**What and who**
- A round mobile robot base for teaching mapping and navigation indoors.
- University labs run fleets of them, mend them on their own benches and pay for the spares.
- 3,000 a year.

**What it must do**
- Carry 9 kg on its deck.
- Drive at 0.35 m/s on level floor with that load, and turn on the spot.
- Run 2.5 hours on a charge.
- Cross door strips 3 mm high.
- Feel a touch anywhere across its front half before it pushes with 10 N.
- Stop at a stair edge when driving forward.
- Give its scanner a free view over at least 330 degrees.

**Limits**
- At most 380 mm across and 215 mm high, with scanner and camera fitted.
- At most 4 kg without payload.
- Hard floors and thin carpet, 10 to 35 °C, dust and student handling.

**What it must fit**
- Scanner: RPLIDAR A1M8, four M2.5 fixings in two rows 70 mm apart, spaced 56 and 40 mm.
- Camera: OAK-D Lite, two M4 threads 75 mm apart.
- Computer: Raspberry Pi 4B, four holes on 58 by 49 mm.
- Students' own brackets: M3 holes on a 10 mm pitch.
- The labs' floor docks: 22.5 V on two contacts 72 mm apart and 5 mm above the floor, with an infrared beacon that must be found from any side.
- 14.4 V nominal on board, as the docks expect.

**Upkeep**
- Computer and memory card reached without tools.
- Battery changed with one screwdriver and no soldering.
- A worn drive unit swapped whole.

**Maker**
- A plastics moulder with a hand-assembly line. Only a few moulds may have side-moving cores, and nothing may need skilled adjustment on the line.

## Design

**What has to be pushed, and by how many wheels**

At the limits I have 4 kg of robot and 9 kg of load: 13 kg, or 128 N. With a rolling drag of 3 % and gentle starts of 0.9 m/s², a start takes 3.8 + 11.7 = 15.5 N.

Four fixed wheels would carry a load placed anywhere, but must scrub to turn. With axles 80 mm either side of centre and a friction of 0.6, that is 128 × 0.6 × 0.08 = 6.1 N m, or 53 N at a 233 mm track, over three times the push of a start. So I use two driven wheels on the middle line and a caster ahead of them.

A second caster at the rear is tempting. But if two casters bridge a dip, the tyres have only their suspension springs to press them down, 11 N each. That gives 0.6 × 22 = 13 N of grip, less than a start needs. I leave the tail uncarried and keep the weight forward. The battery, 230 g, stands on edge 85 mm ahead of the axle, and the rear shell and the drawer have 2.2 mm walls where the chassis has 3 mm. I estimate the centre of mass at 9 mm ahead of the axle. Over the axle, the pack would give up 0.23 × 85 = 20 of the 30 kg mm that hold the caster down.

The robot comes out at 3.3 kg. With the payload centred 40 mm ahead of the axle, the caster, touching 115 mm ahead, carries 33 N and each wheel 44 N.

**Drive units**

Between the electronics bay and the wheel's inner face there are 39 mm. A motor in line with the axle takes 31 mm of that and leaves 8 mm, too little for gears whose faces alone add up to 17 mm. So the motor lies beside the wheel, 3 mm clear of the tyre, and four spur stages lead back to the axle at 63.6 to 1.

Cruising laden takes 0.03 × 121 = 3.6 N, or 0.065 N m a wheel. At 80 % efficiency the motor gives 1.3 mN m for that, against about 4 mN m continuous. The wheel has 0.2 N m continuous and 0.6 N m peak, so both push with 11 and 33 N. Free speed is 8,500 rpm. Laden, the 72 mm wheels can reach about 0.47 m/s, and 0.39 m/s with the pack down at 12 V. The controller holds them to 0.35 m/s, to shorten the braking at a stair edge.

The worst gear load comes from the floor: on a grippy one, a laden tyre slips at 44 × 0.8 × 0.036, or about 1.25 N m. At the last wheel's 16 mm pitch radius that is 78 N, hence its 6.4 mm face, where the first stage has 3 mm. Brass runs on nylon first; after that nylon and acetal alternate. The case halves are glass-filled nylon, so that the shafts keep their distance. Two 686 bearings, 17 mm apart, hold each axle.

Rigid wheels would hang free once the belly rides up on something. So each gear case is itself an arm, pivoted 65 mm ahead of the axle, with 30 mm of drop. Its spring pulls with 15 N on a 44 mm lever: 15 × 44 / 65 = 10 N at the tyre, and the arm's weight adds 1 N. The bare robot puts 15 N on each tyre, so the arm rests on its upper stop and the ride height is fixed. A switch opens at full drop and cuts both motors. The arm lands on a pivot cap of unfilled acetal, which can bend where a filled plastic would crack.

**Touching, seeing and docking**

One bumper wraps the front half and floats 4 mm on two sprung levers, each with a flag in a light gate. Each lever pushes with about 1.5 N. Foam pads soften hard knocks, and tabs on the chassis stop them. Four cliff sensors look down 151.5 mm from the centre, at 18 and 72 degrees each side of the nose. Seven infrared pairs watch for walls through the bumper's dark window. A small turret with a 45 degree cone is meant to gather the dock's beacon from all round.

The scanner stands near the centre on four 21 mm posts. A camera 60 mm ahead of it, 91 mm wide, would hide 74 degrees. I put the camera above and behind, on a bent 2.5 mm steel bracket whose 12 mm upright and cable strap hide about 11 degrees.

**Deck, drawer and repairs**

The deck is a separate plate that twists off by 4 degrees. Screws would hold it as well, but most of the top frame's screws and the drive units' plugs lie under it, so it comes off often. A central spigot takes the payload's shove: stopping from 0.35 m/s in 4 mm is 15 m/s², or 138 N. The computer rides in a rear drawer with a detent, and a notch lets two fingers reach the card. A 30 mm fan draws air through the deck's holes, blows it over the computer and lets it out through the belly.

For a new battery: pull the drawer, undo four screws, lift off the bottom cover and unlatch one plug. A drive unit takes its own plug, reached under the deck, and three more screws.

**Making it**

At 3,000 a year, moulds pay for the shells, in PC-ABS. Most walls lean 0.6 to 2 degrees, and most edges where steel shuts on steel lean 3. The deck's hooks are formed through windows above them, and the arm's pivot slot opens downward, so neither needs a side core. The bumper, turret and caster fork do. Axles, caster stem and scanner posts are turned; the bracket and flat steel plates are laser cut. Motors, bearings, pins, switches, pack, computer, scanner and camera are bought.

**Wiring and assembly**

Every harness plugs in. Two 12-way front plugs have a way for each core, so nothing is spliced. The drawer's three leads lie in loops and follow it out.

The chassis takes caster, floor tracker and charging contacts from below, and cliff sensors, obstacle sensors, shield, insulating sheet and main board from above. Adapter board, fan and drive units then go in from below. Then follow buttons, top frame, bumper, battery, bottom cover, drawer, the deck with scanner and bracket, and last the camera.

**Check against the brief**

- Size: met, 342 by 339 by 192 mm, where 380 across and 215 high are allowed.
- Mass: met, 3.3 of 4 kg.
- 9 kg payload: to be tested. The drive carries it if it is centred between axle and caster; 3 mm behind the axle it lifts the caster (30 kg mm / 9 kg). A load ahead of the axle also bridges the keys, must reach round the scanner and must stay below its beam. Deck sag is to be tested: I expect the light ring to sink 0.3 of its 0.7 mm over the power key.
- 0.35 m/s laden, and turning on the spot: met on hard floors, where the drive could give 0.47 m/s at 14.4 V; the 0.39 m/s at 12 V leaves a tenth for the motors' spread, to be measured. Even with the caster dragged sideways, a turn takes 0.6 × 33 × 0.115 = 2.3 of 33 × 0.117 = 3.9 N m. On carpet, to be tested.
- 2.5 hours: to be tested. A pack of 26 Wh would allow 10.4 W on average. Camera, scanner and fan are rated at 7.6 W together, and a busy computer takes more than the 2.8 W left. So the pack has four 18650 cells of 3.5 Ah, which fill the same space and give 14.4 × 3.5 = 50 Wh, or 20 W on average, but take nearly twice as long to charge; whether 20 W is enough has to be measured.
- 3 mm strips: the belly clears them by 1.5 mm. Bare, the robot rocks back onto its tail if its wheels start to climb from standstill. Laden, the 18 mm caster roller needs 37 N from standstill against 33 N of peak push, and each drive wheel 44 × 14.4 = 634 N mm against 600, so both want a run-up, at 0.35 m/s at most; to be tested. From standstill the strip is missed: that needs a roller of about 24 mm, more wheel torque and, bare, more weight ahead.
- Touch under 10 N: to be tested; the springs account for about 3 N.
- Stair edge: missed until the controller brakes with the motors; then to be tested. A laden robot falling downstairs can hurt someone. From the 0.47 m/s that the wheels can reach, braking at 33 N would take about 40 mm plus reaction time. The controller's limit of 0.35 m/s cuts that to 12.3 × 0.35² / (2 × 33) = 0.023 m, from the inner sensors, 144 mm ahead of the axle. The caster may hang over; the wheels should not, nor the laden centre of mass, 32 mm ahead of the axle, which leaves 89 mm for the reaction. But as planned, the controller only cuts the drivers at a cliff: coasting on 3.6 N of drag takes 0.21 m, over the edge. It must brake with the motors, which isn't in the model yet. The outer sensors lie only 47 mm ahead, which leaves 24 mm, or 0.07 s, for the reaction and is tight for an edge met at a slant; the reaction must be timed. Nothing looks for an edge behind, so the controller lets the robot reverse only over floor it has just crossed forwards.
- Scanner view: met, about 349 degrees against 330.
- Scanner, camera, computer and M3 pitch: met, at 56 and 40 mm in rows 70 mm apart, 75 mm, 58 by 49 mm and 10 mm.
- Dock: contacts (72 mm apart, 5 mm up) and 14.4 V system met; finding the beacon is to be tested, above all from behind, where the deck hides all but the top 1 mm of the turret's cone. A load hides that too, so when no beacon shows, the controller turns the robot on the spot until the turret sees it.
- Upkeep: met; drawer and card come out by hand, the battery with one screwdriver, the drive unit whole.
- Heat, dust and handling: to be tested; the fan draws unfiltered air.
- Volume and moulds: met, with side cores in three moulds; eight lenses a robot, the most of any moulding, are 24,000 a year.
- No skilled adjustment: met, as no piece has a shim or adjusting screw.

Some weak spots stay open. More than 270 g in the drawer, 110 mm behind the axle, lifts the caster, as does a nose-up slope over 9 degrees; that needs more weight ahead, or the buyer's consent, which isn't in yet. A wheel pushed in and let go bends the pivot cap by an estimated 7 mm. At tyre slip the last gear teeth see about 40 MPa, and the nylon hub about 53 MPa at the edges of its flats, above the 45 MPa or so at which damp nylon yields, so the hub needs glass-filled nylon or longer flats. All three need tests. There is no separate emergency button; the centre key cuts the motors while it is pressed. A load can cover that key, and letting go frees the motors again, so before release the robot needs a latching stop button that cuts both motors and that no load can cover. That need is missed: the button's place in the shells, its lead and its way into the circuit that cuts the motors have still to be worked out, and the model doesn't have it.

design.py (build123d, millimetres) builds the pieces and their assembly, and ends with product, the parts list, where each made piece names the folder of its shop programs. Its other words: bodies: what moves as one, the first standing still; joins: how the copies of a body hold; joints: a tree, each at 0 in the pose drawn; stops: copies that meet at the end of a range; couples: gears, screws, belts and cables; followers: pushed along until they touch; rolls: how it runs on the floor; springs: their two ends; cables: drawn only; order: each copy with the way it comes from, and how far; show: about six seconds of the product at work; along: threaded on before the wire is fixed; bends: pressed aside as the other moves; in_place: wound, tied or threaded where it sits; carries: the load of its use; yearly: how many are made in a year; spec: the ratings, loads, sizes and flows of such a product; turn: leaves its place by turning; drives: what moves each axis; tools: tool points with their payload. Part 1 of 4:

FILE: design.py
"""The nose points to -x and the origin lies on the floor between the wheels. Bearings are degrees from the nose toward +y."""
import functools
import math

from build123d import *


def polar(radius, bearing):
    return -radius * math.cos(math.radians(bearing)), radius * math.sin(math.radians(bearing))


def both(*points):
    """Each point and its mirror image, left side first."""
    return [(x, side * y) for x, y in points for side in (-1, 1)]


def step(point, length, angle):
    return point[0] + length * math.cos(math.radians(angle)), point[1] + length * math.sin(math.radians(angle))


def lean(height, angle):
    return height * math.tan(math.radians(angle))


# Mouldings and their thread-forming screws
WALL, TAIL_WALL = 3, 2.2  # thinner behind the axle, to keep the caster down
DRAFT, SHUT_OFF = 1, 3  # an edge along which the mould's halves shut on each other leans more
RIB, ROOT_R = 1.8, 0.7  # a rib's root is rounded with a quarter of the wall, and an inside corner between walls with half
BOSS_D, PILOT_D, CLEAR_D = 6.6, 2.3, 3.3  # for 2.9 mm screws
SMALL_BOSS_D, SMALL_PILOT_D, SMALL_CLEAR_D = 5.2, 1.75, 2.5  # for 2.2 mm screws
GRID, GRID_HOLE_D = 10, 3.5  # mounting grid for M3
BOARD_T = 1.6
PRESS, FLAT_PRESS, SLIP, RUN = 0.06, 0.08, 0.1, 0.15  # fits in a moulding: on a knurl or bush, on the axle's flats, shut in or glued, and turning

# Body
BODY_R = 169.5
SIDE_LEAN = 2
SEAM_Z, SHOULDER_Z = 20.5, 81
FRAME_Z, FRAME_UNDER_Z = 83.5, 80.5
FRAME_END_X = 6  # the rear wall begins here, behind the bumper's gap
LEDGE_R, LEDGE_Z = 155.5, 78
FRAME_SCREWS = both((138.5, 76.5), (95, 112), (20, 146))
FRAME_DECK_SCREWS = both((-88, 60))
POST_Z, FRAME_SEAT_Z = 75.5, 77.7
FRAME_OPENING_X, FRAME_OPENING = 125, (36, 40)  # for the leads of lidar and camera

# Faceplate
DECK_R, DECK_Z, PLATE_FOOT_R = 141, 92, 151
DECK_UNDER_Z = DECK_Z - WALL
CHORD_X, CHORD_LEAN = -136, 28  # flat behind the docking turret
GRIP_FROM = 121.5  # the rim is steeper behind this bearing
RIM_MARKS = [(46.5, 55.5), (57.3, 60)]
DISH_X, DISH_W, DISH_L, DISH_Z = -68, 60, 118, 84
CABLE_SLOT_X, CABLE_SLOT = 122, (18, 28)
HOOK_R, HOOK_W, HOOK_Z, TWIST = 116, 10, 78.1, 4  # twist lock
DETENT, DETENT_H = (-15, -125), 1
FRAME_SPRUE = (36, 0)  # the top frame is fed through a pad under the faceplate
SPIGOT_D, SPIGOT_Z = 36, 79.5  # centres the faceplate, and takes the payload's shove in a bump

# Bumper
BUMPER_X, BUMPER_TRAVEL, BUMPER_TURN = -3, 4, 0.8
BUMPER_Z, BUMPER_TOP_Z, LIP_R = 21.8, 85.5, 153.5
BUMPER_END_X, BUMPER_END_LEAN = 3.3, 1.5
BROW = [(171, 68.6), (162, 80.6), (153, 86.5)]
BROW_TO = 75  # the brow runs out along its tangent from this bearing
RAMP_L, RAMP_H = 9, 1.8  # the top falls toward each end
WINDOW_Z, WINDOW_H, WINDOW_TO, WINDOW_BEVEL = 57, 27.2, 71.4, 8
STRIP_R, STRIP_Z, STRIP_SEAT_Z = 157, 13.2, 19.8
STRIP_SCREW_R, STRIP_BEARINGS = 163, (10, 38.5, 51, 64.5, 75)
STRIP_SCREWS = both(*(polar(STRIP_SCREW_R, a) for a in STRIP_BEARINGS))
STRIP_PAD, STRIP_PAD_H, STRIP_DRAINS = (66.5, 73), 0.6, both(polar(STRIP_SCREW_R, 69.5))
BUMPER_BOSS_Z, SHOE_BEARINGS = 33, (33, 82)
FEED_R, FEED_BEARING = 163.5, 14
NOSE_PIN_X, NOSE_PIN_D = -154, 7
TURRET_X, TURRET_D, TURRET_TOP_Z = -146.5, 17.5, 93
TURRET_WAIST_R, TURRET_CONE_R = 3.3, 4.6  # the cone is a 45 degree mirror
TURRET_SCREW_Y, TURRET_BOARD_Z, TURRET_SOCKET_X = 5.8, 78, 27
TURRET_NOTCH = (-106, 30)  # in the top frame, for a finger at the turret's plug

# Chassis
FLOOR_Z, FLOOR_TOP_Z = 22, 25
FLOOR_FRONT_R, FLOOR_REAR_R = 157, BODY_R - TAIL_WALL - 0.3
SIDE_STOP_R, FRONT_STOPS = 164.2, [(-35.5, -23.5), (-7.5, 7.5), (23.5, 35.5)]
HUMP_X, HUMP_Y, HUMP_Z, HUMP_DRAFT = -100, 69.8, 60.5, 0.8
BAY_X, BAY_END_R = 20, 164.5
BAY_OPENING_X, BAY_OPENING = 114, (72, 110)  # behind the fan and the adapter board the roof is only a frame, to keep the tail light
LEAD_HOLE = (14, 0)
BATTERY_X, BATTERY, BATTERY_PAD_Y = -85, (22, 132, 40), 40  # on edge against the hump's front wall, to load the caster
BATTERY_SOCKET, BATTERY_WINDOW_D, BATTERY_PINS, BATTERY_PLUG_H = (-34, -13), 20, (-3.96, 0, 3.96), 16.5  # JST VH, under the main board
COVER_SCREW_BEARING = 124
COVER_SCREWS = both((-122, 62), polar(156, COVER_SCREW_BEARING))
COVER_BOSS_Z = 18
SPEAKER, SPEAKER_D, SPEAKER_Z, SPEAKER_DUCT_Z, SPEAKER_SCREW_X = (84, 91), 28, 26, 10.5, 19.5
PAD_BEARING, PAD_R, PAD_Z, PAD, PAD_CORNER_R = 27, 161.4, 39, (14, 8, 5), 1

# Belly
BELLY = [(120, 4.5), (148, 9), (169.3, 19.4)]
COVER_T, COVER_FRONT_R = 2.8, 154.5
COVER_IN_Z = BELLY[0][1] + COVER_T
BATTERY_TOP_Z = COVER_IN_Z + BATTERY[2]
BATTERY_PAD_Z = BATTERY_TOP_Z + 0.7 * PAD[2]  # the foam is squeezed by 30%
SCREW_NOTCH_R, SCREW_NOTCH_SPAN, SCREW_NOTCH_DEPTH = (149, 161), 3, 1.2  # a square recess round each rear screw
DRAIN_HOLES = both(polar(155, 105.5), polar(162, 127.5))
VENT_X, VENT, VENT_PITCH, VENTS = 85, (26, 3), 7, 13

# Cargo drawer
FASCIA_Y, FASCIA_Z, FASCIA_TOP_Z, FASCIA_IN_R, FASCIA_LEAN = 70, 21.2, 72, 165.4, 1.5
DRAWER_X, DRAWER_Y, DRAWER_Z, DRAWER_FLOOR_Z = 25, 66.4, 24.4, 27  # M3 heads and nuts under the floor pass over the bottom cover's rim
RAIL_Y, CATCH_X, CATCH_ROOT_X, CATCH_W = 50, 150, 122, 14
CATCH_Z, CATCH_H, CATCH_RAMP = 21.1, 1.9, 40
PI_CORNER, PI_Z, PI = (30, 4), DRAWER_FLOOR_Z + 4.6, (85, 56, 1.4)  # Raspberry Pi 4B
PI_SCREWS = [(PI_CORNER[0] + x, PI_CORNER[1] + y) for x in (3.5, 61.5) for y in (3.5, 52.5)]
PI_USB_Y, PI_USB_Z, PI_POWER_X = (9, 27), (5.4, 13.9), 11.2
PI_CHIP, PI_CHIP_H, SINK = (29.3, 32.5), 2.4, (14, 14, 10)
CARD, CARD_OUT, CARD_Z, CARD_NOTCH_W = (15, 11, 0.8), 2.5, -1.1, 24  # microSD, under the middle of the board's front edge
FAN, FAN_SIZE, FAN_Z, FAN_DUCT_D = (60, 40), (30, 30, 10), 68.5, 28
FAN_SCREWS = [(FAN[0] + way * 12, FAN[1] - way * 12) for way in (-1, 1)]

# Wheel modules: x and z as on the robot, w outward from its middle plane
WHEEL_D, WHEEL_W, TRACK, DROP = 72, 16, 233, 30
WHEEL_IN_W, WHEEL_OUT_W = (TRACK - WHEEL_W) / 2, (TRACK + WHEEL_W) / 2
RIM_R, TREAD_BLOCKS, TREAD_DEPTH = 31, 20, 1.8
SIDEWALL_GROOVE_R, SIDEWALL_GROOVE = 32.3, 0.6
AXLE, PIVOT, PIVOT_D = (0, WHEEL_D / 2), (-65, 22), 4
STAGES = [(0.5, 15, 53), (0.6, 15, 45), (0.7, 15, 36), (0.8, 16, 40)]  # module, pinion, wheel: 63.6 to 1
STAGE_ANGLES = [78, 140, 218, 165]  # from each wheel toward its pinion
FACES = [3, 3.5, 4, 6.4]  # the last stages bear the 1.25 N m at which a fully laden tyre slips in a bump
PRESSURE_ANGLES, SHIFTS = [20, 20, 25, 25], [0.3, 0.3, 0, 0.2]  # each pinion is shifted out, and its wheel in
BACKLASH, GEAR_GAP, GEAR_WEB, MOTOR_PINION_L = 0.2, 0.4, 1.9, 4
SHAFTS = [AXLE]  # motor, three stepped gears, axle
for (module, pinion, wheel), angle in zip(STAGES[::-1], STAGE_ANGLES[::-1]):
    SHAFTS.insert(0, step(SHAFTS[0], module * (pinion + wheel) / 2, angle))
CASE_W, CASE_IN_W, CASE_CORNER_R, PLATE_W, PLATE_OUT_W = 74, 76, 1, 95, 97
MOTOR_LOBE_RISE = 13  # the case is shallow under the motor, where the spring passes
GEAR_W = [PLATE_W - sum(face + GEAR_GAP for face in FACES[:k + 1]) for k in range(4)]  # inboard face of each stage's wheel
GEAR_PIN_D, GEAR_PIN_L, GEAR_BOSS_D = 3, 24, 6.4
GEAR_PIN_W, PIN_FLOAT, STOP_BOSS_W = CASE_W + 1.1, 0.15, PLATE_OUT_W + 7.5
CASE_SCREWS = [(-16.5, 20), (-62.5, 56.5), (19.5, 25.5)]
AXLE_D, AXLE_FLAT, AXLE_FROM_W, AXLE_TO_W, COLLAR_D, COLLAR_L = 6, 2.25, GEAR_W[3], 121.5, 8, 1.5  # two flats at each end
AXLE_CHAMFER, AXLE_THREAD_L, AXLE_DRILL_L = 0.4, 7.5, 9.5
CLIP_W, CLIP_GROOVE_D, CLIP_T = 77.7, 4, 0.7
AXLE_BEARING, BEARING_W, BEARING_BOSS_D = (6, 13, 5), (89, 106), 17.6  # 686
HUB_W = BEARING_W[1] + AXLE_BEARING[2] + COLLAR_L
HUB_SEAT_W, OUTPUT_BOSS_W = AXLE_TO_W - 0.1, BEARING_W[0] - 0.2  # the wheel screw's washer bears on the axle's steel end
WASHER = (3.2, 7, 0.5)  # ISO 7089 M3
PIVOT_TUBE_D, PIVOT_TO_W, PIVOT_PIN_L = 9, 107.7, 40
SPRING_PEG, SPRING_PEG_D = (-63, 66), 4.4  # above the pivot, so that the spring keeps its lever as the arm drops
SPRING_HOOK, SPRING_POST, SPRING_W, SPRING_D = (38, 62), (-0.6, 3), 81, 8  # the post's front and rear face, from the hook
MOTOR_D, MOTOR_L, MOTOR_SCREW_R, MOTOR_SHAFT_D, MOTOR_BOSS_D = 24.4, 30.8, 8.5, 2, 6.2  # 370 can, two M3 threads
PINION_BORE_D = MOTOR_SHAFT_D - 0.05  # pressed over the shaft's knurl
MOTOR_TURN = STAGE_ANGLES[0] + 90
MOTOR_SCREWS = [step(SHAFTS[0], r, MOTOR_TURN) for r in (-MOTOR_SCREW_R, MOTOR_SCREW_R)]
ENCODER_D, ENCODER_T, TAB_R, MAGNET_D = 23, 1, 8.5, 13
ENCODER_W, ENCODER_PAD_R, SWITCH_PAD_ANGLE = PLATE_OUT_W + MOTOR_L, 9.9, 18
ARM_L = math.dist(PIVOT, AXLE)
ARM_SWING = math.degrees(math.asin((AXLE[1] - PIVOT[1]) / ARM_L) - math.asin((AXLE[1] - DROP - PIVOT[1]) / ARM_L))


def swung(point, angle=ARM_SWING):
    """Where a point of the wheel arm lies once the arm has dropped by angle."""
    heading = math.degrees(math.atan2(point[1] - PIVOT[1], point[0] - PIVOT[0]))
    return step(PIVOT, math.dist(PIVOT, point), heading - angle)


CAP_Z = swung(SHAFTS[2])[1] - GEAR_BOSS_D / 2 + 0.1  # the second gear's boss lands on the pivot cap at full drop
SWITCH_W, SWITCH_T, SWITCH_PITCH, SWITCH_LEG = PLATE_OUT_W + 2.4, 5.8, 6.5, 5.08
SWITCH_HINGE, SWITCH_LEVER_L, SWITCH_LEVER_ANGLE = (-5.5, 4.3), 13.5, 20  # from the screws, the lever's tip stands 10 out, trips at 7.2 to 8.8 and bottoms at 5.6
SWITCH_PRESSED = 6.6  # at full drop
SWITCH = swung((-49.5, CAP_Z + SWITCH_PRESSED), -ARM_SWING)
SWITCH_SCREWS = [step(SWITCH, way * SWITCH_PITCH / 2, ARM_SWING) for way in (-1, 1)]
HOUSING = [(-78, 70.5), (48, 70.5), (48, 136), (-60, 136), (-78, 118)]
HOUSING_WALL, HOUSING_Z, HOUSING_DRAFT = 2.5, 77.5, 0.6
HOUSING_SCREWS = [(-83.5, 91), (53.5, 82), (53.5, 122)]
CAP_SCREWS, CAP_T = [(-83.5, 78), (-83.5, 104), (-63.5, 114)], 3
CAP_SEATS, CAP_SEAT_D = (2, 2, 2.5), 4.8  # the wall under each screw's head, which is sunk to clear the bottom cover
HARNESS_X, HARNESS_Z = -17, 72.5
TIE_W, TIE_R, TIE_ANGLE = PLATE_OUT_W + 7.5, 15, 45  # where the harness is tied to the motor

# Caster
CASTER_X, TRAIL, ROLLER_D, ROLLER_W, ROLLER_PIN_D, ROLLER_PIN_L = -125, 10, 18, 16, 3, 24
FORK_R, FORK_Z, FORK_TOP_Z, THRUST_Z = 22.5, 6.5, 21, 27.2
STEM_D, STEM_Z, STEM_L, STEM_CHAMFER = 5, 20.5, 32, 0.3
BUSH_D, BUSH_L, BUSH_FLANGE_D, BUSH_FLANGE_T = 7, 5, 11, 1  # ISO 3547 flanged bush; the lower flange takes the thrust
SOCKET_FOOT_Z, SOCKET_Z = THRUST_Z + BUSH_FLANGE_T, 49

# Bumper levers and sensors
LEVER_Y, LEVER_ARM, LEVER_TAIL, LEVER_TIP_D, LEVER_T, LEVER_Z, LEVER_H = 76, 38, 26, 7, 3, 31.6, 9
FLAG_H, FLAG_T = 7, 1.3  # fills the gate's slot from its floor to above its beam
LEVER_POST_D, LEVER_SPRING_ARM, LEVER_SPRING_D, SEAT_X = 6, 28, 6, -100
LEVER_STOP_ARM, LEVER_REST = (17, 23), -0.3  # a lever that the bumper leaves rests here, so the other's whole preload swings the bumper back
LEVER_X = BUMPER_X - math.sqrt((BODY_R - WALL - lean(LEVER_Z + LEVER_H / 2 - BUMPER_Z, SIDE_LEAN) - LEVER_TIP_D / 2) ** 2 - (LEVER_Y + LEVER_ARM) ** 2)
GATE, GATE_SCREW_Y = (-110.5, LEVER_Y - LEVER_TAIL), 9.5
GATE_SCREWS = both(*((GATE[0], GATE[1] + y) for y in (-GATE_SCREW_Y, GATE_SCREW_Y)))
CENTRE_PLATE, CENTRE_PLATE_X, CENTRE_PLATE_SCREWS = (20, 30, 1.5), -153.5, both((-149, 10))
CLIFF_R, CLIFF_BEARINGS, CLIFF_SCREW_Y, CLIFF_Z = 151.5, (-72, -18, 18, 72), 10.5, 27
CLIFF_CUP, CLIFF_EAR_T = (7.8, 14.2), 1.5
CLIFF_WELL, CLIFF_WELL_Y, CLIFF_LENS_Z = 5.3, 3.4, -5.2
LENS, LENS_D, LENS_R = (4.95, 4.95, 1.2), 4.1, 3.65  # focal length 6.4
CARRIER_R, CARRIER_TO, CARRIER_Z, CARRIER_TOP_Z = (136, 161), 54, 50, 66  # its front wall stands as near the window as the bumper's travel allows
OBSTACLE_R, OBSTACLE_Z, BEACON_SLIT = (136.5, 150.5), 54.5, 4.6
OBSTACLE_PITCH, OBSTACLE_Y, OBSTACLE_SLOT = 16, 8, 6  # emitter and receiver stand so far apart that the wall between their slots hides each one's image in the window
OBSTACLE_BEARINGS = [OBSTACLE_PITCH * k for k in range(-3, 4)]  # the middle pair flanks the forward docking receiver
OBSTACLE_SOCKET, OBSTACLE_TONGUE_W = (-135, 0), 31
CARRIER_SCREWS = both(polar(144, 8.5), polar(144, 40.5))
POSTS = [(FRAME_SCREWS, FLOOR_Z, POST_Z), (FRAME_DECK_SCREWS, HUMP_Z - WALL, POST_Z), (CARRIER_SCREWS, FLOOR_Z, CARRIER_Z)]  # places, root, tip
POST_PILOT_L = 11
TRACKER, TRACKER_Z, TRACKER_SCREW_Y = (-98, -88), 17, 11.5
TRACKER_SCREWS = [(TRACKER[0], TRACKER[1] + y) for y in (-TRACKER_SCREW_Y, TRACKER_SCREW_Y)]
CONTACT, CONTACT_W, CONTACT_T, CONTACT_R, CONTACT_Z = (-129, 36), 12, 0.5, 1, 5
CONTACT_FOOT, CONTACT_LEG_X, CONTACT_END_X = 5, 7, 23
BLADE_X, BLADE_W, BLADE_H, BLADE_GRIP = -6.75, 2.8, 12, 6.5  # DIN 46244 tab 2.8 x 0.5, bent up through the floor
RECEPTACLE, RECEPTACLE_Z = (3, 5, 14), FLOOR_Z - CONTACT_T + BLADE_H - BLADE_GRIP
CLIFF_SOCKET_X, CLIFF_SOCKET_H, CLIFF_PLUG_Z = 1.25, 6.6, 2.2  # JST PH, top entry, on the board's back
LEAD_Z, LEAD_FORK_W, LEAD_SLOT = 45, 7, 2.6  # the cliff sensors' leads are pressed into forks on the chassis
FRONT_SOCKET_Y, FRONT_LANES = 29.3, {"contact": -11, "near cliff": -6, "gate": 1, "far cliff": 8}  # where each lead leaves a front plug, outward from its middle
CONTACT_LEAD_X = -119
NEAR_LEAD = [(-110, FRONT_SOCKET_Y + FRONT_LANES["near cliff"]), polar(CLIFF_R + CLIFF_SOCKET_X, CLIFF_BEARINGS[2])]
FAR_LEAD = [(-106, 60), (-92, 128), polar(CLIFF_R + CLIFF_SOCKET_X, CLIFF_BEARINGS[3])]
LEAD_FORKS = [(NEAR_LEAD, 14), (FAR_LEAD, 22), (FAR_LEAD, 57)]  # how far along its first run

# Boards and buttons
MAIN_X, MAIN_BOARD, MAIN_CORNER_R, SHIELD_Z, SHIELD_T, INSULATOR_T = -43, (106, 106), 3, 63.6, 1, 0.5
MAIN_Z = SHIELD_Z + SHIELD_T + INSULATOR_T
MAIN_TOP_Z = MAIN_Z + BOARD_T
KEY_SCREWS = both((-47, 20))  # beside the keys
MAIN_SCREWS = both((-90, 48.5), (4, 47)) + KEY_SCREWS
KEY_POST_W, KEY_POST_Z = 5.4, MAIN_TOP_Z + 2.7  # the top frame's posts end just over these screws' heads
BUTTON_Y, POWER_BUTTON_D, USER_BUTTON_D, BUTTON_TOP_Z, BUTTON_TRAVEL = 37.5, 26, 14, 86, 0.25
BUTTON_FOOT_Z, BUTTON_FLANGE, BUTTON_PLAY = 78.6, 1.1, 0.6
TACT_H, TACT_STEM_D, RING_D = 7, 3.5, 33
ADAPTER, ADAPTER_BOARD, ADAPTER_Z, ADAPTER_SOCKET_Y, FAN_SOCKET_Y = (50, -20), (42, 64), 69.5, -35, 0
ADAPTER_SCREWS = [(ADAPTER[0] + x, ADAPTER[1] + y) for x in (-17, 17) for y in (-28, 28)]
ADAPTER_FACE_Z = ADAPTER_Z - BOARD_T  # its parts hang downward
SOCKET_PITCH, SOCKET_H, SOCKET_INSET, PLUG_END = 2, 5.5, 5.2, 6.4  # JST PH, side entry
FRONT_SOCKET_X, REAR_SOCKET_X = (MAIN_X + s * (MAIN_BOARD[0] / 2 - SOCKET_INSET) for s in (-1, 1))
SIDE_SOCKET_Y = MAIN_BOARD[1] / 2 - SOCKET_INSET
SOCKETS = {  # on the main board: ways, x, y, and the way that the mouth faces
    "speaker": (2, -48, SIDE_SOCKET_Y, 90), "turret": (4, -76, SIDE_SOCKET_Y, 90), "obstacle": (12, FRONT_SOCKET_X, 0, 180),
    "left wheel": (8, HARNESS_X, -SIDE_SOCKET_Y, -90), "right wheel": (8, HARNESS_X, SIDE_SOCKET_Y, 90), "tracker": (8, -48, -SIDE_SOCKET_Y, -90), "adapter": (8, REAR_SOCKET_X, 0, 0),
    "left front": (12, FRONT_SOCKET_X, -FRONT_SOCKET_Y, 180), "right front": (12, FRONT_SOCKET_X, FRONT_SOCKET_Y, 180)}
ADAPTER_INLET = (ADAPTER[0], ADAPTER[1] + ADAPTER_BOARD[1] / 2 - SOCKET_INSET)
ADAPTER_OUTLET = (ADAPTER[0] + ADAPTER_BOARD[0] / 2 + 0.6, ADAPTER_SOCKET_Y, ADAPTER_FACE_Z - 1.6)
FAN_SOCKET = (ADAPTER[0] + ADAPTER_BOARD[0] / 2 - SOCKET_INSET, FAN_SOCKET_Y)
TURRET_SOCKET = (BUMPER_X + TURRET_X + TURRET_SOCKET_X, 0)

# Lidar (RPLIDAR A1), about its own axis
LIDAR_X, HEAD_R, HEAD_Z, HEAD_TOP_Z, HEAD_WALL = 1, 35, 126.2, 145.4, 3
HEAD_SEAM_Z, HEAD_SEAM = 128.4, 0.4
PLATFORM_Z, PLATFORM_UNDER_Z, PLATFORM_TOP_Z = 116, 119, 121.3
LIDAR_POSTS = [(-28, 28), (28, 28), (-20, -42), (20, -42)]
LIDAR_POST_D, LIDAR_POST_L, LIDAR_POST_THREAD_L, POST_TAP_DRILL_D, POST_CLEAR_D, POST_CHAMFER = 4.6, 21, 6.5, 2.05, 2.8, 0.2
SPIN_MOTOR_Y, SPIN_MOTOR_D, SPIN_MOTOR_L = -46, 32, 19.5
BELT_Z, BELT_D, BELT_PITCH_D, PULLEY_PITCH_D, PULLEY_D, PULLEY_L = 124.8, 2, 68, 11, 12.5, 4.6
ROTOR_Z, ROTOR_TOP_Z, HEAD_HUB_D, HEAD_HUB_Z = 122.6, 129.3, 25, 127
EYE_X, EYE_Z, EYE_D = 14, 138.2, 8  # laser and lens windows
BASE_BOARD_D, BASE_BOARD_Z, SPACER_L = 58, 114, 8
USB_SCREWS, BASE_SCREW = [(22, 4.5), (-3, 19.5)], (-16, -16)
USB_BOARD_Z, USB_SOCKET = BASE_BOARD_Z - BOARD_T - SPACER_L, (28, 14)

# Camera and its bracket
CAMERA, CAMERA_X, CAMERA_Z = (17.5, 91, 28), 38, 178.5
CAMERA_SCREW_Y, CAMERA_SCREW_Z, CAMERA_PLUG = 37.5, 184, (44, 14)  # two M4 threads 75 apart
BRACKET_T, BRACKET_R, BRACKET_SLANT = 2.5, 2.5, 15
UPRIGHT_X, KNEE_Z, STEM_W, FOOT_W, TAPER_Z = 90.3, 147.5, 12, 24, (104, 112)
BAR_X = CAMERA_X + CAMERA[0] + BRACKET_T / 2
BAR_R, FOOT_R, BRACKET_HOLE_D, CAMERA_HOLE_D = 6.5, 6.5, 3.4, 4.5
BRACKET_SCREWS = [*both((60, 20)), (73, 0)]
STRAP_Z, STRAP_H, LEAD_D = 123, 16, 4.4
LEAD_X = UPRIGHT_X + BRACKET_T / 2 + LEAD_D / 2 + 0.2


class Outline(BaseSketchObject):
    """A polygon; a corner (x, y, r) is rounded."""

    def __init__(self, corners, mode=Mode.ADD):
        with BuildSketch() as sketch:
            Polygon(*(c[:2] for c in corners), align=None)
            for x, y, r in (c for c in corners if len(c) == 3):
                fillet(sketch.vertices().sort_by_distance((x, y, 0))[0], r)
        super().__init__(sketch.sketch, mode=mode)


class Sector(BaseSketchObject):
    """Part of a ring between two bearings."""

    def __init__(self, inner, outer, start, end, mode=Mode.ADD):
        bearings = start, (start + end) / 2, end
        with BuildSketch() as sketch:
            with BuildLine():
                for radius in (inner, outer):
                    ThreePointArc(*(polar(radius, a) for a in bearings))
                for a in (start, end):
                    Line(polar(inner, a), polar(outer, a))
            make_face()
        super().__init__(sketch.sketch, mode=mode)


class Turned(BasePartObject):
    """A profile of (radius, z) corners revolved about z, all round or between two bearings."""

    def __init__(self, profile, span=(-180, 180), mode=Mode.ADD):
        with BuildPart() as body:
            with BuildSketch(Plane.XZ.rotated((0, 0, 180 - span[1]))):
                Outline(profile)
            revolve(axis=Axis.Z, revolution_arc=span[1] - span[0])
        super().__init__(body.part, mode=mode)


class Boss(Turned):
    """A round boss or hole, d across at its root and narrowing by the draft toward its tip, whose edge r rounds."""

    def __init__(self, d, root, tip, draft=DRAFT, mode=Mode.ADD, r=0):
        edge = d / 2 - lean(abs(tip - root), draft), tip
        super().__init__([(0, root), (d / 2, root), (*edge, r) if r else edge, (0, tip)], mode=mode)


class Bore(Boss):
    """A straight hole."""

    def __init__(self, d, start, end):
        super().__init__(d, start, end, 0, Mode.SUBTRACT)


class Pilot(Boss):
    """A drafted hole, d across at its middle."""

    def __init__(self, d, mouth, end):
        super().__init__(d + lean(abs(end - mouth), 0.6), mouth, end, 0.6, Mode.SUBTRACT)


class Seat(Turned):
    """A hole with a drafted lead-in, and a straight land at its end that guides."""

    def __init__(self, d, mouth, end, land):
        start = end + math.copysign(land, mouth - end)
        super().__init__([(0, mouth), (d / 2 + max(0.1, lean(abs(mouth - start), 0.6)), mouth), (d / 2, start), (d / 2, end), (0, end)], mode=Mode.SUBTRACT)


class Drafted(BasePartObject):
    """Corners or a sketch extruded from root to tip, narrowing by the draft; r rounds the tip's edges."""

    def __init__(self, outline, root, tip, draft=DRAFT, mode=Mode.ADD, r=0):
        with BuildPart() as body:
            with BuildSketch(Plane.XY.offset(root)):
                Outline(outline) if isinstance(outline, list) else add(outline)
            extrude(amount=abs(tip - root), taper=draft)
            if r:
                fillet(body.faces().sort_by(Axis.Z)[-1].edges(), r)
            if tip < root:
                mirror(about=Plane.XY.offset(root), mode=Mode.REPLACE)
        super().__init__(body.part, mode=mode)


class ArcWall(BasePartObject):
    """A curved wall between two bearings, drafted on its faces and ends."""

    def __init__(self, inner, outer, span, root, tip, draft=DRAFT, mode=Mode.ADD):
        less, (start, end) = lean(abs(tip - root), draft), sorted(span)
        with BuildPart() as body:
            Turned([(inner, root), (outer, root), (outer - less, tip), (inner + less, tip)], (start - 1, end + 1))
            for a, way in ((start, 1), (end, -1)):
                with Locations(facing(outer, a, root) * Rot(way * math.copysign(draft, tip - root), 0, 0) * Pos(0, way * 5)):
                    Box(100, 10, 200, mode=Mode.SUBTRACT)
        super().__init__(body.part, mode=mode)


class Ribs(BasePartObject):
    """Straight ribs between pairs of points, t thick at the root."""

    def __init__(self, lines, root, tip, t=RIB, mode=Mode.ADD):
        with BuildPart() as body:
            for a, b in lines:
                across = math.degrees(math.atan2(b[1] - a[1], b[0] - a[0])) + 90
                Drafted([step(p, s * t / 2, across) for p, s in ((a, -1), (b, -1), (b, 1), (a, 1))], root, tip, 0.6)
        super().__init__(body.part, mode=mode)


def box(x0, x1, y0, y1, r=None):
    return [(x, y, r) if r else (x, y) for x, y in ((x0, y0), (x1, y0), (x1, y1), (x0, y1))]


def pad(size, r=None):
    return box(-size[0] / 2, size[0] / 2, -size[1] / 2, size[1] / 2, r)


def paired(*lines):
    return [tuple((x, side * y) for x, y in line) for line in lines for side in (-1, 1)]


def facing(radius, bearing, z=0):
    """A place whose x points outward."""
    return Location((*polar(radius, bearing), z), (0, 0, 180 - bearing))


def inside_corners(part, least=45):
    """The inside edges of a piece at which its surface turns by least degrees or more."""
    sides = {}
    for face in part.faces():
        for edge in face.edges():
            along = edge.tangent_at(0.5)
            sides.setdefault(edge, []).append((face.normal_at(edge @ 0.5), along))
    turn = lambda first, second: first[0].cross(second[0]).dot(first[1])
    return ShapeList(edge for edge, pair in sides.items() if len(pair) == 2 and turn(*pair) < -math.sin(math.radians(least)))


def at_height(edges, z):
    return edges.filter_by(lambda edge: all(abs((edge @ t).Z - z) < 0.01 for t in (0, 0.5, 1)))


def upright(edges):
    return edges.filter_by(lambda edge: abs(edge.tangent_at(0.5).Z) > 0.99)


def mirrored(part):
    with BuildPart() as twin:
        mirror(part, about=Plane.XZ)
    return twin.part


def side_r(z, foot=SEAM_Z):
    return BODY_R - lean(z - foot, SIDE_LEAN)


def ahead_of(x, z, angle):
    """All that lies ahead of a plane through (x, z) that leans rearward by angle."""
    with BuildPart() as room:
        with BuildSketch(Plane.XZ):
            Outline([(-300, -40), (x + lean(-40 - z, angle), -40), (x + lean(160 - z, angle), 160), (-300, 160)])
        extrude(amount=300, both=True)
    return room.part


# ---------------------------------------------------------------- shells


def drawer_mouth():
    with BuildPart() as mouth:
        Drafted(box(140, 190, -FASCIA_Y - 0.6, FASCIA_Y + 0.6), SEAM_Z - 1, FASCIA_TOP_Z + 0.5, FASCIA_LEAN)
    return mouth.part


def make_top_frame():
    under = FRAME_UNDER_Z
    with BuildPart() as frame:
        Turned([(0, FRAME_Z), (PLATE_FOOT_R, FRAME_Z), (side_r(SHOULDER_Z), SHOULDER_Z, 1.2), (BODY_R, SEAM_Z), (BODY_R - TAIL_WALL, SEAM_Z),
                (side_r(SHOULDER_Z - WALL) - TAIL_WALL, SHOULDER_Z - WALL), (PLATE_FOOT_R, under), (0, under)])
        add(ahead_of(FRAME_END_X, SHOULDER_Z, -0.8), mode=Mode.SUBTRACT)
        add(drawer_mouth(), mode=Mode.SUBTRACT)
        with BuildPart():  # front deck, with a ledge under the bumper's lip
            Turned([(0, FRAME_Z), (PLATE_FOOT_R, FRAME_Z), (PLATE_FOOT_R + 0.1, LEDGE_Z), (LEDGE_R, LEDGE_Z), (LEDGE_R, LEDGE_Z - 2),
                    (PLATE_FOOT_R - 2.2, LEDGE_Z - 2), (PLATE_FOOT_R - 2.3, under), (0, under)])
            add(ahead_of(FRAME_END_X, SHOULDER_Z, -0.8), mode=Mode.INTERSECT)
            add(ahead_of(CHORD_X, FRAME_Z, -1), mode=Mode.SUBTRACT)
        for side in (-1, 1):  # carry the ledge on under the rear shoulder
            ArcWall(PLATE_FOOT_R - 3, PLATE_FOOT_R - 0.6, (side * 88, side * 108), under + 0.5, LEDGE_Z - 1.6)
            ArcWall(PLATE_FOOT_R - 8.4, PLATE_FOOT_R - 6, (side * 76, side * 97), under + 0.5, POST_Z + 0.3)
        Ribs([((26, -64), (26, 64)), ((64, -64), (64, FAN[1] - FAN_DUCT_D / 2)), ((100, -64), (100, 64))], under, POST_Z)  # stand on the cargo bay's roof
        with Locations(FAN):  # the fan draws through this duct from the faceplate's holes
            Boss(FAN_DUCT_D + 2 * RIB, under, POST_Z)
            Pilot(FAN_DUCT_D, POST_Z, FRAME_Z)
        Ribs([((x, -66), (x, 66)) for x in (-102, -36)] + paired(((-102, 66), (26, 66))), under, HOUSING_Z)
        Ribs([((x, y0), (x, y1)) for x in (-35, 5, 35) for y0, y1 in ((-116, -76), (76, 116))], under, HOUSING_Z)
        with Locations(*KEY_SCREWS):  # cross-shaped posts keep a laden deck off the keys
            Ribs([((-KEY_POST_W / 2, 0), (KEY_POST_W / 2, 0)), ((0, -KEY_POST_W / 2), (0, KEY_POST_W / 2))], under, KEY_POST_Z)
        with Locations(*FRAME_SCREWS, *FRAME_DECK_SCREWS):
            Boss(10, under + 0.5, POST_Z)
            Boss(6.6, FRAME_Z, FRAME_SEAT_Z, mode=Mode.SUBTRACT)
            Bore(CLEAR_D, POST_Z, FRAME_Z)
        with BuildSketch(Plane.XY.offset(under)):
            with Locations((DISH_X, 0)):
                Circle(RING_D / 2 + 0.1)
            with Locations(*both((DISH_X, BUTTON_Y))):
                Circle(USER_BUTTON_D / 2 + BUTTON_PLAY)
            with Locations((FRAME_OPENING_X, 0)):
                RectangleRounded(*FRAME_OPENING, 5)
            with Locations(*both((HARNESS_X, SIDE_SOCKET_Y + PLUG_END))):  # the wheels' plugs are pulled through these
                RectangleRounded(28, 20, 3)
            Outline(box(CHORD_X - 5, TURRET_NOTCH[0], -TURRET_NOTCH[1], TURRET_NOTCH[1], 4))
            Circle((SPIGOT_D + SLIP) / 2)
            with PolarLocations(0, 4, 45):  # keyholes of the twist lock
                Sector(HOOK_R - 0.5, HOOK_R + 3.3, 180 - TWIST - 2.8, 182.5)
                Sector(HOOK_R + 2, HOOK_R + 7, 180 - TWIST - 2.8, 180 - TWIST + 2.6)
            with Locations(DETENT):  # frees the detent's tongue
                Outline([(0, -5.5), (26, -5.5), (26, -4), (1.5, -4), (1.5, 4), (26, 4), (26, 5.5), (0, 5.5)])
        extrude(amount=FRAME_Z - under, mode=Mode.SUBTRACT)
        with Locations(DETENT):
            Drafted(box(1.8, 5.8, -3.5, 3.5), FRAME_Z, FRAME_Z + DETENT_H, 55)
        with Locations(FRAME_SPRUE):
            Boss(6, FRAME_Z, FRAME_Z + DETENT_H, 20)
    return frame.part


def faceplate_body(inset):
    with BuildPart() as body:
        Turned([(0, FRAME_Z - inset), (PLATE_FOOT_R - 1.8 * inset, FRAME_Z - inset), (PLATE_FOOT_R - 1.8 * inset, FRAME_Z + 0.6),
                (DECK_R - 0.5 * inset, DECK_Z - inset), (0, DECK_Z - inset)])
        add(ahead_of(CHORD_X + 1.1 * inset, FRAME_Z, CHORD_LEAN), mode=Mode.SUBTRACT)
    return body.part


def dish(grow, tip):
    with BuildPart() as body:
        with BuildSketch(mode=Mode.PRIVATE) as mouth:
            with Locations((DISH_X, 0)):
                SlotOverall(DISH_L + 2 * grow, DISH_W + 2 * grow, rotation=90)
        Drafted(mouth.sketch, DECK_Z, tip, 45)
    return body.part


def hook_windows():
    with BuildPart() as windows:
        with PolarLocations(HOOK_R, 4, 45):
            Drafted(box(2.2, 6.8, -HOOK_W / 2 - 0.6, HOOK_W / 2 + 0.6), DECK_Z, FRAME_UNDER_Z - 0.3, SHUT_OFF)
    return windows.part


def lidar_holes():
    return [(LIDAR_X + x, y) for x, y in LIDAR_POSTS]


def deck_holes():
    """The mounting grid, less the places that other features take, and the bracket's own holes."""
    own = lidar_holes() + BRACKET_SCREWS
    hooks = [step((0, 0), HOOK_R + 3, 45 + 90 * k) for k in range(4)]
    grid = [(GRID * i, GRID * j) for i in range(-12, 14) for j in range(-13, 14)]
    return BRACKET_SCREWS + [(x, y) for x, y in grid if math.hypot(x, y) < DECK_R - 6
                             and math.hypot(x - DISH_X, max(abs(y) - (DISH_L - DISH_W) / 2, 0)) > DISH_W / 2 + 5.5
                             and (abs(x - CABLE_SLOT_X) > CABLE_SLOT[0] / 2 + 4 or abs(y) > CABLE_SLOT[1] / 2 + 4)
                             and not SPIGOT_D / 2 - 4.5 < math.hypot(x, y) < SPIGOT_D / 2 + 2.5
                             and all(math.dist((x, y), p) > 6.5 for p in own) and all(math.dist((x, y), p) > 10 for p in hooks)]


def make_faceplate():
    with BuildPart() as plate:
        add(faceplate_body(0))
        add(faceplate_body(WALL), mode=Mode.SUBTRACT)
        Turned([(DECK_R - 0.5, DECK_Z), (PLATE_FOOT_R - 1.6, FRAME_Z + 0.6), (PLATE_FOOT_R - 1.6, FRAME_Z), (PLATE_FOOT_R + 1, FRAME_Z), (PLATE_FOOT_R + 1, DECK_Z)],
               (GRIP_FROM, 360 - GRIP_FROM), Mode.SUBTRACT)
        for start, end in RIM_MARKS:  # thumb recesses
            for span in ((start, end), (-end, -start)):
                Turned([(143.3, DECK_Z), (143.4, 89.2), (148, 85.6), (PLATE_FOOT_R, 85.6), (PLATE_FOOT_R, DECK_Z)], span, Mode.SUBTRACT)
        add(dish(3.4, DISH_Z))
        add(dish(0, DISH_Z), mode=Mode.SUBTRACT)
        Drafted(button_opening(), DISH_Z - 1, DECK_Z, 0, Mode.SUBTRACT)
        Ribs([((-25, -125), (-25, -55)), ((-25, 45), (-25, 125)), ((5, -135), (5, 135)), ((45, -125), (45, 125)), ((95, -65), (95, 65))]
             + paired(((-115, 65), (115, 65)), ((-75, 105), (75, 105))), DECK_UNDER_Z, FRAME_Z, 1.5)
        with PolarLocations(HOOK_R, 4, 45):  # hooks of the twist lock
            Drafted(box(0, 6, -HOOK_W / 2, HOOK_W / 2), DECK_UNDER_Z, HOOK_Z)
        add(hook_windows(), mode=Mode.SUBTRACT)
        r, less = SPIGOT_D / 2, lean(DECK_UNDER_Z - SPIGOT_Z, 0.6)
        Turned([(r - 2, DECK_UNDER_Z), (r, DECK_UNDER_Z), (r - less, SPIGOT_Z + 0.8), (r - less - 0.5, SPIGOT_Z), (r - 2 + less, SPIGOT_Z)])
        with Locations(DETENT):
            Boss(4, DECK_UNDER_Z, FRAME_Z + 0.2)
        with BuildSketch(Plane.XY.offset(DECK_UNDER_Z)):
            with Locations((CABLE_SLOT_X, 0)):
                RectangleRounded(*CABLE_SLOT, 6)
        extrude(amount=WALL, mode=Mode.SUBTRACT)
        with Locations(*deck_holes()):
            Bore(GRID_HOLE_D, DECK_UNDER_Z, DECK_Z)
        with Locations(*lidar_holes()):
            Bore(POST_CLEAR_D, DECK_UNDER_Z, DECK_Z)
    return plate.part


def button_opening():
    """The floor of the faceplate's dish, cut back to leave a land."""
    inset = 2 * (DECK_Z - DISH_Z - 0.8)
    with BuildSketch() as opening:
        with Locations((DISH_X, 0)):
            SlotOverall(DISH_L - inset, DISH_W - inset, rotation=90)
    return opening.sketch


@functools.cache
def bumper_body(inset):
    """The bumper's skin as a solid, or the room inside it."""
    top, foot = BUMPER_TOP_Z - inset, BUMPER_Z - inset
    brow = [(r - 0.72 * inset, z - 0.72 * inset) for r, z in BROW]
    with BuildPart() as body:
        Turned([(0, foot), (side_r(foot, BUMPER_Z) - inset, foot), (side_r(top, BUMPER_Z) - inset, top), (0, top)])
        with BuildPart(mode=Mode.SUBTRACT):
            for bearing, arc, run in ((BROW_TO, 2 * BROW_TO, 0), (BROW_TO, 0, 70), (-BROW_TO, 0, -70)):
                with BuildSketch(Plane.XZ.rotated((0, 0, 180 - bearing))):
                    with BuildLine():
                        ThreePointArc(*brow)
                        Polyline(brow[2], (brow[2][0], 100), (190, 100), (190, brow[0][1]), brow[0])
                    make_face()
                revolve(axis=Axis.Z, revolution_arc=arc) if arc else extrude(amount=run)
    return body.part


def bumper_front():
    return ahead_of(BUMPER_END_X, BUMPER_Z, -BUMPER_END_LEAN)


def window_plug(gap):
    """The bevelled window opening, smaller all round by gap."""
    radii = BODY_R - 8, BODY_R + 3
    half = [WINDOW_H / 2 - gap + lean(r - side_r(WINDOW_Z, BUMPER_Z), WINDOW_BEVEL) for r in radii]
    with BuildPart() as plug:
        Turned([(radii[0], WINDOW_Z - half[0]), (radii[1], WINDOW_Z - half[1]), (radii[1], WINDOW_Z + half[1]), (radii[0], WINDOW_Z + half[0])], (-WINDOW_TO, WINDOW_TO))
        for side in (-1, 1):
            with Locations(facing(0, side * WINDOW_TO, WINDOW_Z) * Rot(0, 90, 0)):
                Turned([(0, radii[0]), (half[0], radii[0]), (half[1], radii[1]), (0, radii[1])], (-180, 0) if side > 0 else (0, 180))
    return plug.part


def make_bumper():
    chord = CHORD_X - BUMPER_TRAVEL - 0.5 - BUMPER_X
    under = BUMPER_TOP_Z - WALL
    with BuildPart() as bumper:
        add(bumper_body(0))
        add(bumper_body(WALL), mode=Mode.SUBTRACT)
        add(bumper_front(), mode=Mode.INTERSECT)
        fillet(inside_corners(bumper.part, 25), WALL)
        end = BUMPER_END_X - lean(BUMPER_TOP_Z - BUMPER_Z, BUMPER_END_LEAN)
        with BuildSketch(Plane.XZ):
            Outline([(end - RAMP_L, BUMPER_TOP_Z), (end + RAMP_L, BUMPER_TOP_Z - 2 * RAMP_H), (end + RAMP_L, BUMPER_TOP_Z)])
        extrude(amount=BODY_R, both=True, mode=Mode.SUBTRACT)
        with BuildSketch(Plane.XY.offset(under)):  # the top is open but for a lip, and a shelf for the turret
            Circle(LIP_R)
            Outline(box(-200, chord, -100, 100), Mode.SUBTRACT)
            Outline(box(0, 20, -LIP_R, LIP_R))
            with Locations((TURRET_X, 0)):
                SlotCenterToCenter(2 * TURRET_SCREW_Y, SMALL_BOSS_D, rotation=90)
        extrude(amount=WALL, mode=Mode.SUBTRACT)
        add(window_plug(0), mode=Mode.SUBTRACT)
        Ribs(paired(((TURRET_X - 5, 11), (TURRET_X + 5, 11))), under, TURRET_BOARD_Z)
        with Locations(*STRIP_SCREWS):
            Boss(SMALL_BOSS_D + 0.4, BUMPER_BOSS_Z, BUMPER_Z)
        Ribs(paired(*((polar(STRIP_SCREW_R + 1.5, a), polar(BODY_R - 1.5, a)) for a in STRIP_BEARINGS)), BUMPER_BOSS_Z, BUMPER_Z)
        with Locations(facing(FEED_R, FEED_BEARING)):  # the melt enters by this post, whose gate scar hangs free over the strip's trough
            Boss(3.8, BUMPER_BOSS_Z, BUMPER_Z)
            Ribs([((0, 0), (BODY_R - 1.5 - FEED_R, 0))], BUMPER_BOSS_Z, BUMPER_Z)
        Ribs(paired(*((polar(STRIP_R - 1, a), polar(BODY_R - 1.5, a)) for a in SHOE_BEARINGS)), BUMPER_BOSS_Z, FLOOR_TOP_Z + 0.1, 2)  # shoes that slide on the chassis
        with Locations(*STRIP_SCREWS):
            Bore(SMALL_PILOT_D, BUMPER_Z, BUMPER_BOSS_Z - 2)
    return bumper.part


def make_window():
    with BuildPart() as window:
        add(window_plug(0.12))
        add(bumper_body(0), mode=Mode.INTERSECT)
        add(bumper_body(WALL), mode=Mode.SUBTRACT)
    return window.part

def make_bumper_strip():
    edge = BODY_R - 0.1
    with BuildPart() as strip:
        Turned([(edge, BUMPER_Z), (edge, BUMPER_Z - 1.2), (STRIP_R + 0.15, STRIP_Z), (STRIP_R, BUMPER_Z)])
        add(ahead_of(BUMPER_END_X, BUMPER_Z, 1.5), mode=Mode.INTERSECT)
        for side in (-1, 1):  # a low pad beside each outer cliff sensor
            Turned([(STRIP_R + 0.3, STRIP_Z + 1.5), (STRIP_R + 0.35, STRIP_Z - STRIP_PAD_H), (STRIP_R + 3.6, STRIP_Z + 1.2), (STRIP_R + 3.7, STRIP_Z + 3)], sorted(side * a for a in STRIP_PAD))
        with BuildPart(mode=Mode.SUBTRACT):  # a trough between the screw bosses
            Turned([(STRIP_R + 1.8, BUMPER_Z), (STRIP_R + 1.9, STRIP_Z + 3.6, 1), (edge - 2.4, BUMPER_Z)])
            add(ahead_of(BUMPER_END_X - 2, BUMPER_Z, 1.5), mode=Mode.INTERSECT)
            with Locations(*STRIP_SCREWS):
                Boss(9.4, STRIP_Z, BUMPER_Z, mode=Mode.SUBTRACT)
        Drafted(box(-STRIP_R - 1, NOSE_PIN_X + 4.5, -6, 6), BUMPER_Z, BUMPER_Z - 3.4)
        with Locations((NOSE_PIN_X, 0)):  # rides in the centre plate's slot
            Boss(NOSE_PIN_D, BUMPER_Z, FLOOR_TOP_Z + 3, 0.6)
            Pilot(3, BUMPER_Z - 3.4, FLOOR_TOP_Z + 1.2)
        with Locations(*STRIP_SCREWS):
            Boss(5, STRIP_Z, STRIP_SEAT_Z, mode=Mode.SUBTRACT)
            Bore(SMALL_CLEAR_D, STRIP_Z, BUMPER_Z)
        with Locations(*STRIP_DRAINS):
            Bore(2.5, STRIP_Z, BUMPER_Z)
    return strip.part


def make_turret():
    r, base = TURRET_D / 2, BUMPER_TOP_Z
    with BuildPart() as turret:
        Turned([(0, base), (r + 0.2, base), (r + 0.2, base + 1), (TURRET_WAIST_R, base + 2.9), (TURRET_WAIST_R, base + 4.6), (r, TURRET_TOP_Z - 1.1), (r, TURRET_TOP_Z),
                (TURRET_CONE_R, TURRET_TOP_Z), (0, TURRET_TOP_Z - TURRET_CONE_R)])
        with Locations(*both((0, TURRET_SCREW_Y))):
            Boss(SMALL_BOSS_D - 0.3, base, TURRET_BOARD_Z)
            Bore(SMALL_PILOT_D, TURRET_BOARD_Z, base - 1)
    return turret.part


def belly(inset):
    """The belly's profile from the axis to the rim, raised by inset."""
    return [(0, BELLY[0][1] + inset), *((r, z + inset) for r, z in BELLY[:2]), (BELLY[2][0] - 1.5 * inset, BELLY[2][1] + inset * 0.375)]


def make_bottom_cover():
    rim, keel_y = SEAM_Z - 0.2, BATTERY[1] / 2 + 1.6
    above = [*belly(COVER_T / 2), (BELLY[2][0] - 2, 40), (0, 40)]
    with BuildPart() as cover:
        Turned([*belly(0), (BELLY[2][0], rim), *belly(COVER_T)[::-1]])
        with BuildPart():
            Ribs(paired(((DRAWER_X + 3, RAIL_Y), (155, RAIL_Y))), COVER_IN_Z - 1, DRAWER_Z, 2)
            Ribs([((CATCH_X + 1, -12), (CATCH_X + 1, 12))], COVER_IN_Z, CATCH_Z, 2)
            Ribs(paired(((DRAWER_X - 1.2, 6), (DRAWER_X - 1.2, RAIL_Y + 6))), COVER_IN_Z - 1, DRAWER_Z + 5, 2.4)  # stop the drawer on both sides of its gate scar
            Ribs([((BATTERY_X + s * (BATTERY[0] / 2 + 1.2), -60), (BATTERY_X + s * (BATTERY[0] / 2 + 1.2), 60)) for s in (-1, 1)], COVER_IN_Z - 1, 14)
            Ribs(paired(((BATTERY_X - 7, keel_y), (110, keel_y))) + [((x, -keel_y), (x, keel_y)) for x in (-15, 65, 105)], COVER_IN_Z - 1, 12.5)
            Turned(above, mode=Mode.INTERSECT)
        fillet(inside_corners(cover.part), ROOT_R)
        with BuildPart():
            with Locations(*COVER_SCREWS):
                Boss(11, COVER_IN_Z - 1, COVER_BOSS_Z)
            Turned(above, mode=Mode.INTERSECT)
        with BuildSketch():
            Circle(BODY_R + 5)
            Circle(COVER_FRONT_R, mode=Mode.SUBTRACT)
            Outline(box(FRAME_END_X + 0.8, 200, -200, 200), Mode.SUBTRACT)
            for side in (-1, 1):  # wheels and their arms
                Outline([(x, side * y, 4) for x, y in ((-55, 72), (27, 72), (27, 104), (40, 104), (40, 127), (-40, 127), (-40, 104), (-55, 104))])
            with Locations((CASTER_X, 0)):
                Circle(FORK_R + 1.5)
            with Locations(*both(CONTACT)):
                Outline(box(CONTACT_LEG_X - 1.5, CONTACT_END_X + 1, -CONTACT_W / 2 - 1, CONTACT_W / 2 + 1, 1))
            with Locations(TRACKER):
                Circle(9)
            with Locations(*(facing(CLIFF_R, a) for a in CLIFF_BEARINGS)):
                Outline(box(-5, 8, -8, 8, 2))
            with Locations(*DRAIN_HOLES):
                Circle(1.5)
            with Locations(SPEAKER):  # sound slots
                with GridLocations(0, 5, 1, 5):
                    SlotOverall(22, 3)
            with Locations((VENT_X, 0)):  # the fan's air leaves through the drawer's floor and these slots
                with GridLocations(0, VENT_PITCH, 1, VENTS):
                    SlotOverall(*VENT)
        extrude(amount=SEAM_Z + 1, mode=Mode.SUBTRACT)
        (knee_r, knee_z), (rim_r, rim_z) = BELLY[1:]
        floor = [(r, knee_z + (r - knee_r) * (rim_z - knee_z) / (rim_r - knee_r) + SCREW_NOTCH_DEPTH) for r in SCREW_NOTCH_R]
        for a in (-COVER_SCREW_BEARING, COVER_SCREW_BEARING):
            Turned([*floor, (SCREW_NOTCH_R[1] + 0.5, 0), (SCREW_NOTCH_R[0] - 0.5, 0)], (a - SCREW_NOTCH_SPAN / 2, a + SCREW_NOTCH_SPAN / 2), Mode.SUBTRACT)
        with Locations(*COVER_SCREWS):
            Boss(6.8, BELLY[0][1], COVER_BOSS_Z - 2.2, mode=Mode.SUBTRACT)
            Bore(CLEAR_D, BELLY[0][1], COVER_BOSS_Z)
    return cover.part


def make_drawer():
    top = FASCIA_TOP_Z
    with BuildPart() as drawer:
        Drafted(box(DRAWER_X, 180, -DRAWER_Y, DRAWER_Y, 3), DRAWER_Z, top, 0.7, r=1)  # its rim clears the round corners of the bay
        Boss(2 * FASCIA_IN_R + 2.6, DRAWER_Z, top, 0, Mode.INTERSECT)
        with BuildPart():  # fascia
            Turned([(FASCIA_IN_R, DRAWER_Z), (FASCIA_IN_R + 0.1, FASCIA_Z), (BODY_R + 0.2, FASCIA_Z), (side_r(FASCIA_TOP_Z) + 0.2, FASCIA_TOP_Z), (FASCIA_IN_R + 0.5, FASCIA_TOP_Z)], (140, 220))
            Drafted(box(140, 190, -FASCIA_Y, FASCIA_Y), FASCIA_Z, FASCIA_TOP_Z, FASCIA_LEAN, Mode.INTERSECT)
        with BuildPart(mode=Mode.SUBTRACT) as room:
            Drafted(box(DRAWER_X + TAIL_WALL, 190, TAIL_WALL - DRAWER_Y, DRAWER_Y - TAIL_WALL, 2), top, DRAWER_FLOOR_Z, 0.6)
            Boss(2 * FASCIA_IN_R + 1, top, DRAWER_FLOOR_Z, 0.6, Mode.INTERSECT)
            fillet([upright(room.edges()).sort_by_distance((FASCIA_IN_R, side * DRAWER_Y, top))[0] for side in (-1, 1)], 2)
            fillet(room.faces().sort_by(Axis.Z)[0].edges(), 1.3)
        Drafted(box(0, 60, -DRAWER_Y + 8, DRAWER_Y - 8), top, 42, 5, Mode.SUBTRACT)  # the front wall passes under the adapter board
        with Locations((PI_CORNER[0], PI_CORNER[1] + PI[1] / 2)):  # two fingers reach the memory card
            Drafted(box(-15, 4, -CARD_NOTCH_W / 2 - 1, CARD_NOTCH_W / 2 + 1, 3), top, DRAWER_Z, mode=Mode.SUBTRACT)
        Drafted(box(155, 180, -16, 16), FASCIA_TOP_Z, FASCIA_TOP_Z - 11, 20, Mode.SUBTRACT)  # finger notch
        with Locations(*PI_SCREWS):
            Boss(SMALL_BOSS_D + 0.4, DRAWER_FLOOR_Z, PI_Z)
            Bore(SMALL_PILOT_D, DRAWER_Z + 1, PI_Z)
        with BuildSketch(Plane.XY.offset(DRAWER_Z)):  # frees the catch's tongue
            Outline(box(CATCH_ROOT_X, CATCH_X + 2, -CATCH_W / 2 - 1.5, CATCH_W / 2 + 1.5))
            Outline(box(CATCH_ROOT_X, CATCH_X + 0.5, -CATCH_W / 2, CATCH_W / 2), Mode.SUBTRACT)
        extrude(amount=DRAWER_FLOOR_Z - DRAWER_Z, mode=Mode.SUBTRACT)
        with BuildPart():  # two ramped teeth reach down behind the cover's rib
            ramp = lean(CATCH_H, 90 - CATCH_RAMP)
            heel = CATCH_X - 2 * ramp - 0.6
            with BuildSketch(Plane.XZ):
                Outline([(heel - 0.1, DRAWER_Z), (heel, CATCH_Z), (heel + ramp, CATCH_Z - CATCH_H), (CATCH_X - ramp, CATCH_Z - CATCH_H), (CATCH_X, CATCH_Z), (CATCH_X + 0.1, DRAWER_Z)])
            extrude(amount=CATCH_W / 2, both=True)
            Ribs(paired(((heel - 1, CATCH_W / 4), (CATCH_X + 1, CATCH_W / 4))), DRAWER_Z, CATCH_Z - CATCH_H, 2.4, Mode.INTERSECT)
        with Locations(*[(x, y) for x in range(4 * GRID, 16 * GRID, GRID) for y in range(-4 * GRID, 5 * GRID, GRID)
                         if all(math.dist((x, y), p) > 6.5 for p in PI_SCREWS) and (x < CATCH_ROOT_X - 4 or abs(y) > CATCH_W)]):
            Bore(GRID_HOLE_D, DRAWER_Z, DRAWER_FLOOR_Z)
    return drawer.part


# ---------------------------------------------------------------- chassis


def hump(inset):
    """The raised middle of the chassis (battery well, board deck and cargo bay), or the room under it."""
    deck, roof, outside, inside = HUMP_Z - inset, POST_Z - inset, 1.5 * WALL - inset, WALL / 2 + inset
    with BuildPart() as body:
        with BuildSketch(Plane.XZ):
            Outline([(HUMP_X + inset, FLOOR_Z), (200, FLOOR_Z), (200, roof), (BAY_X + inset, roof, outside + 0.5), (BAY_X + inset - lean(roof - deck, DRAFT), deck, inside),
                     (HUMP_X + inset + lean(deck - FLOOR_Z, HUMP_DRAFT), deck, outside + 0.5)])
        extrude(amount=HUMP_Y, both=True)
        Drafted(box(HUMP_X - 10, 210, -HUMP_Y + inset, HUMP_Y - inset), FLOOR_Z, POST_Z + 1, HUMP_DRAFT, Mode.INTERSECT)
        fillet([edge for side in (0, -1) for edge in body.faces().sort_by(Axis.Y)[side].edges() if edge.center().Z > FLOOR_Z + 1 and edge.center().X < 199], outside)
    return body.part


def bay_limit():
    with BuildPart() as limit:
        Boss(2 * BAY_END_R, FLOOR_Z, POST_Z + 1, SHUT_OFF)
    return limit.part


def housing_outline(grow, side=1):
    with BuildSketch() as outline:
        Outline([(x, side * y, 5) for x, y in HOUSING])
        if grow:
            offset(amount=grow)
    return outline.sketch


def cliff_screws():
    return [tuple((facing(CLIFF_R, a) * Pos(0, y)).position)[:2] for a in CLIFF_BEARINGS for y in (-CLIFF_SCREW_Y, CLIFF_SCREW_Y)]
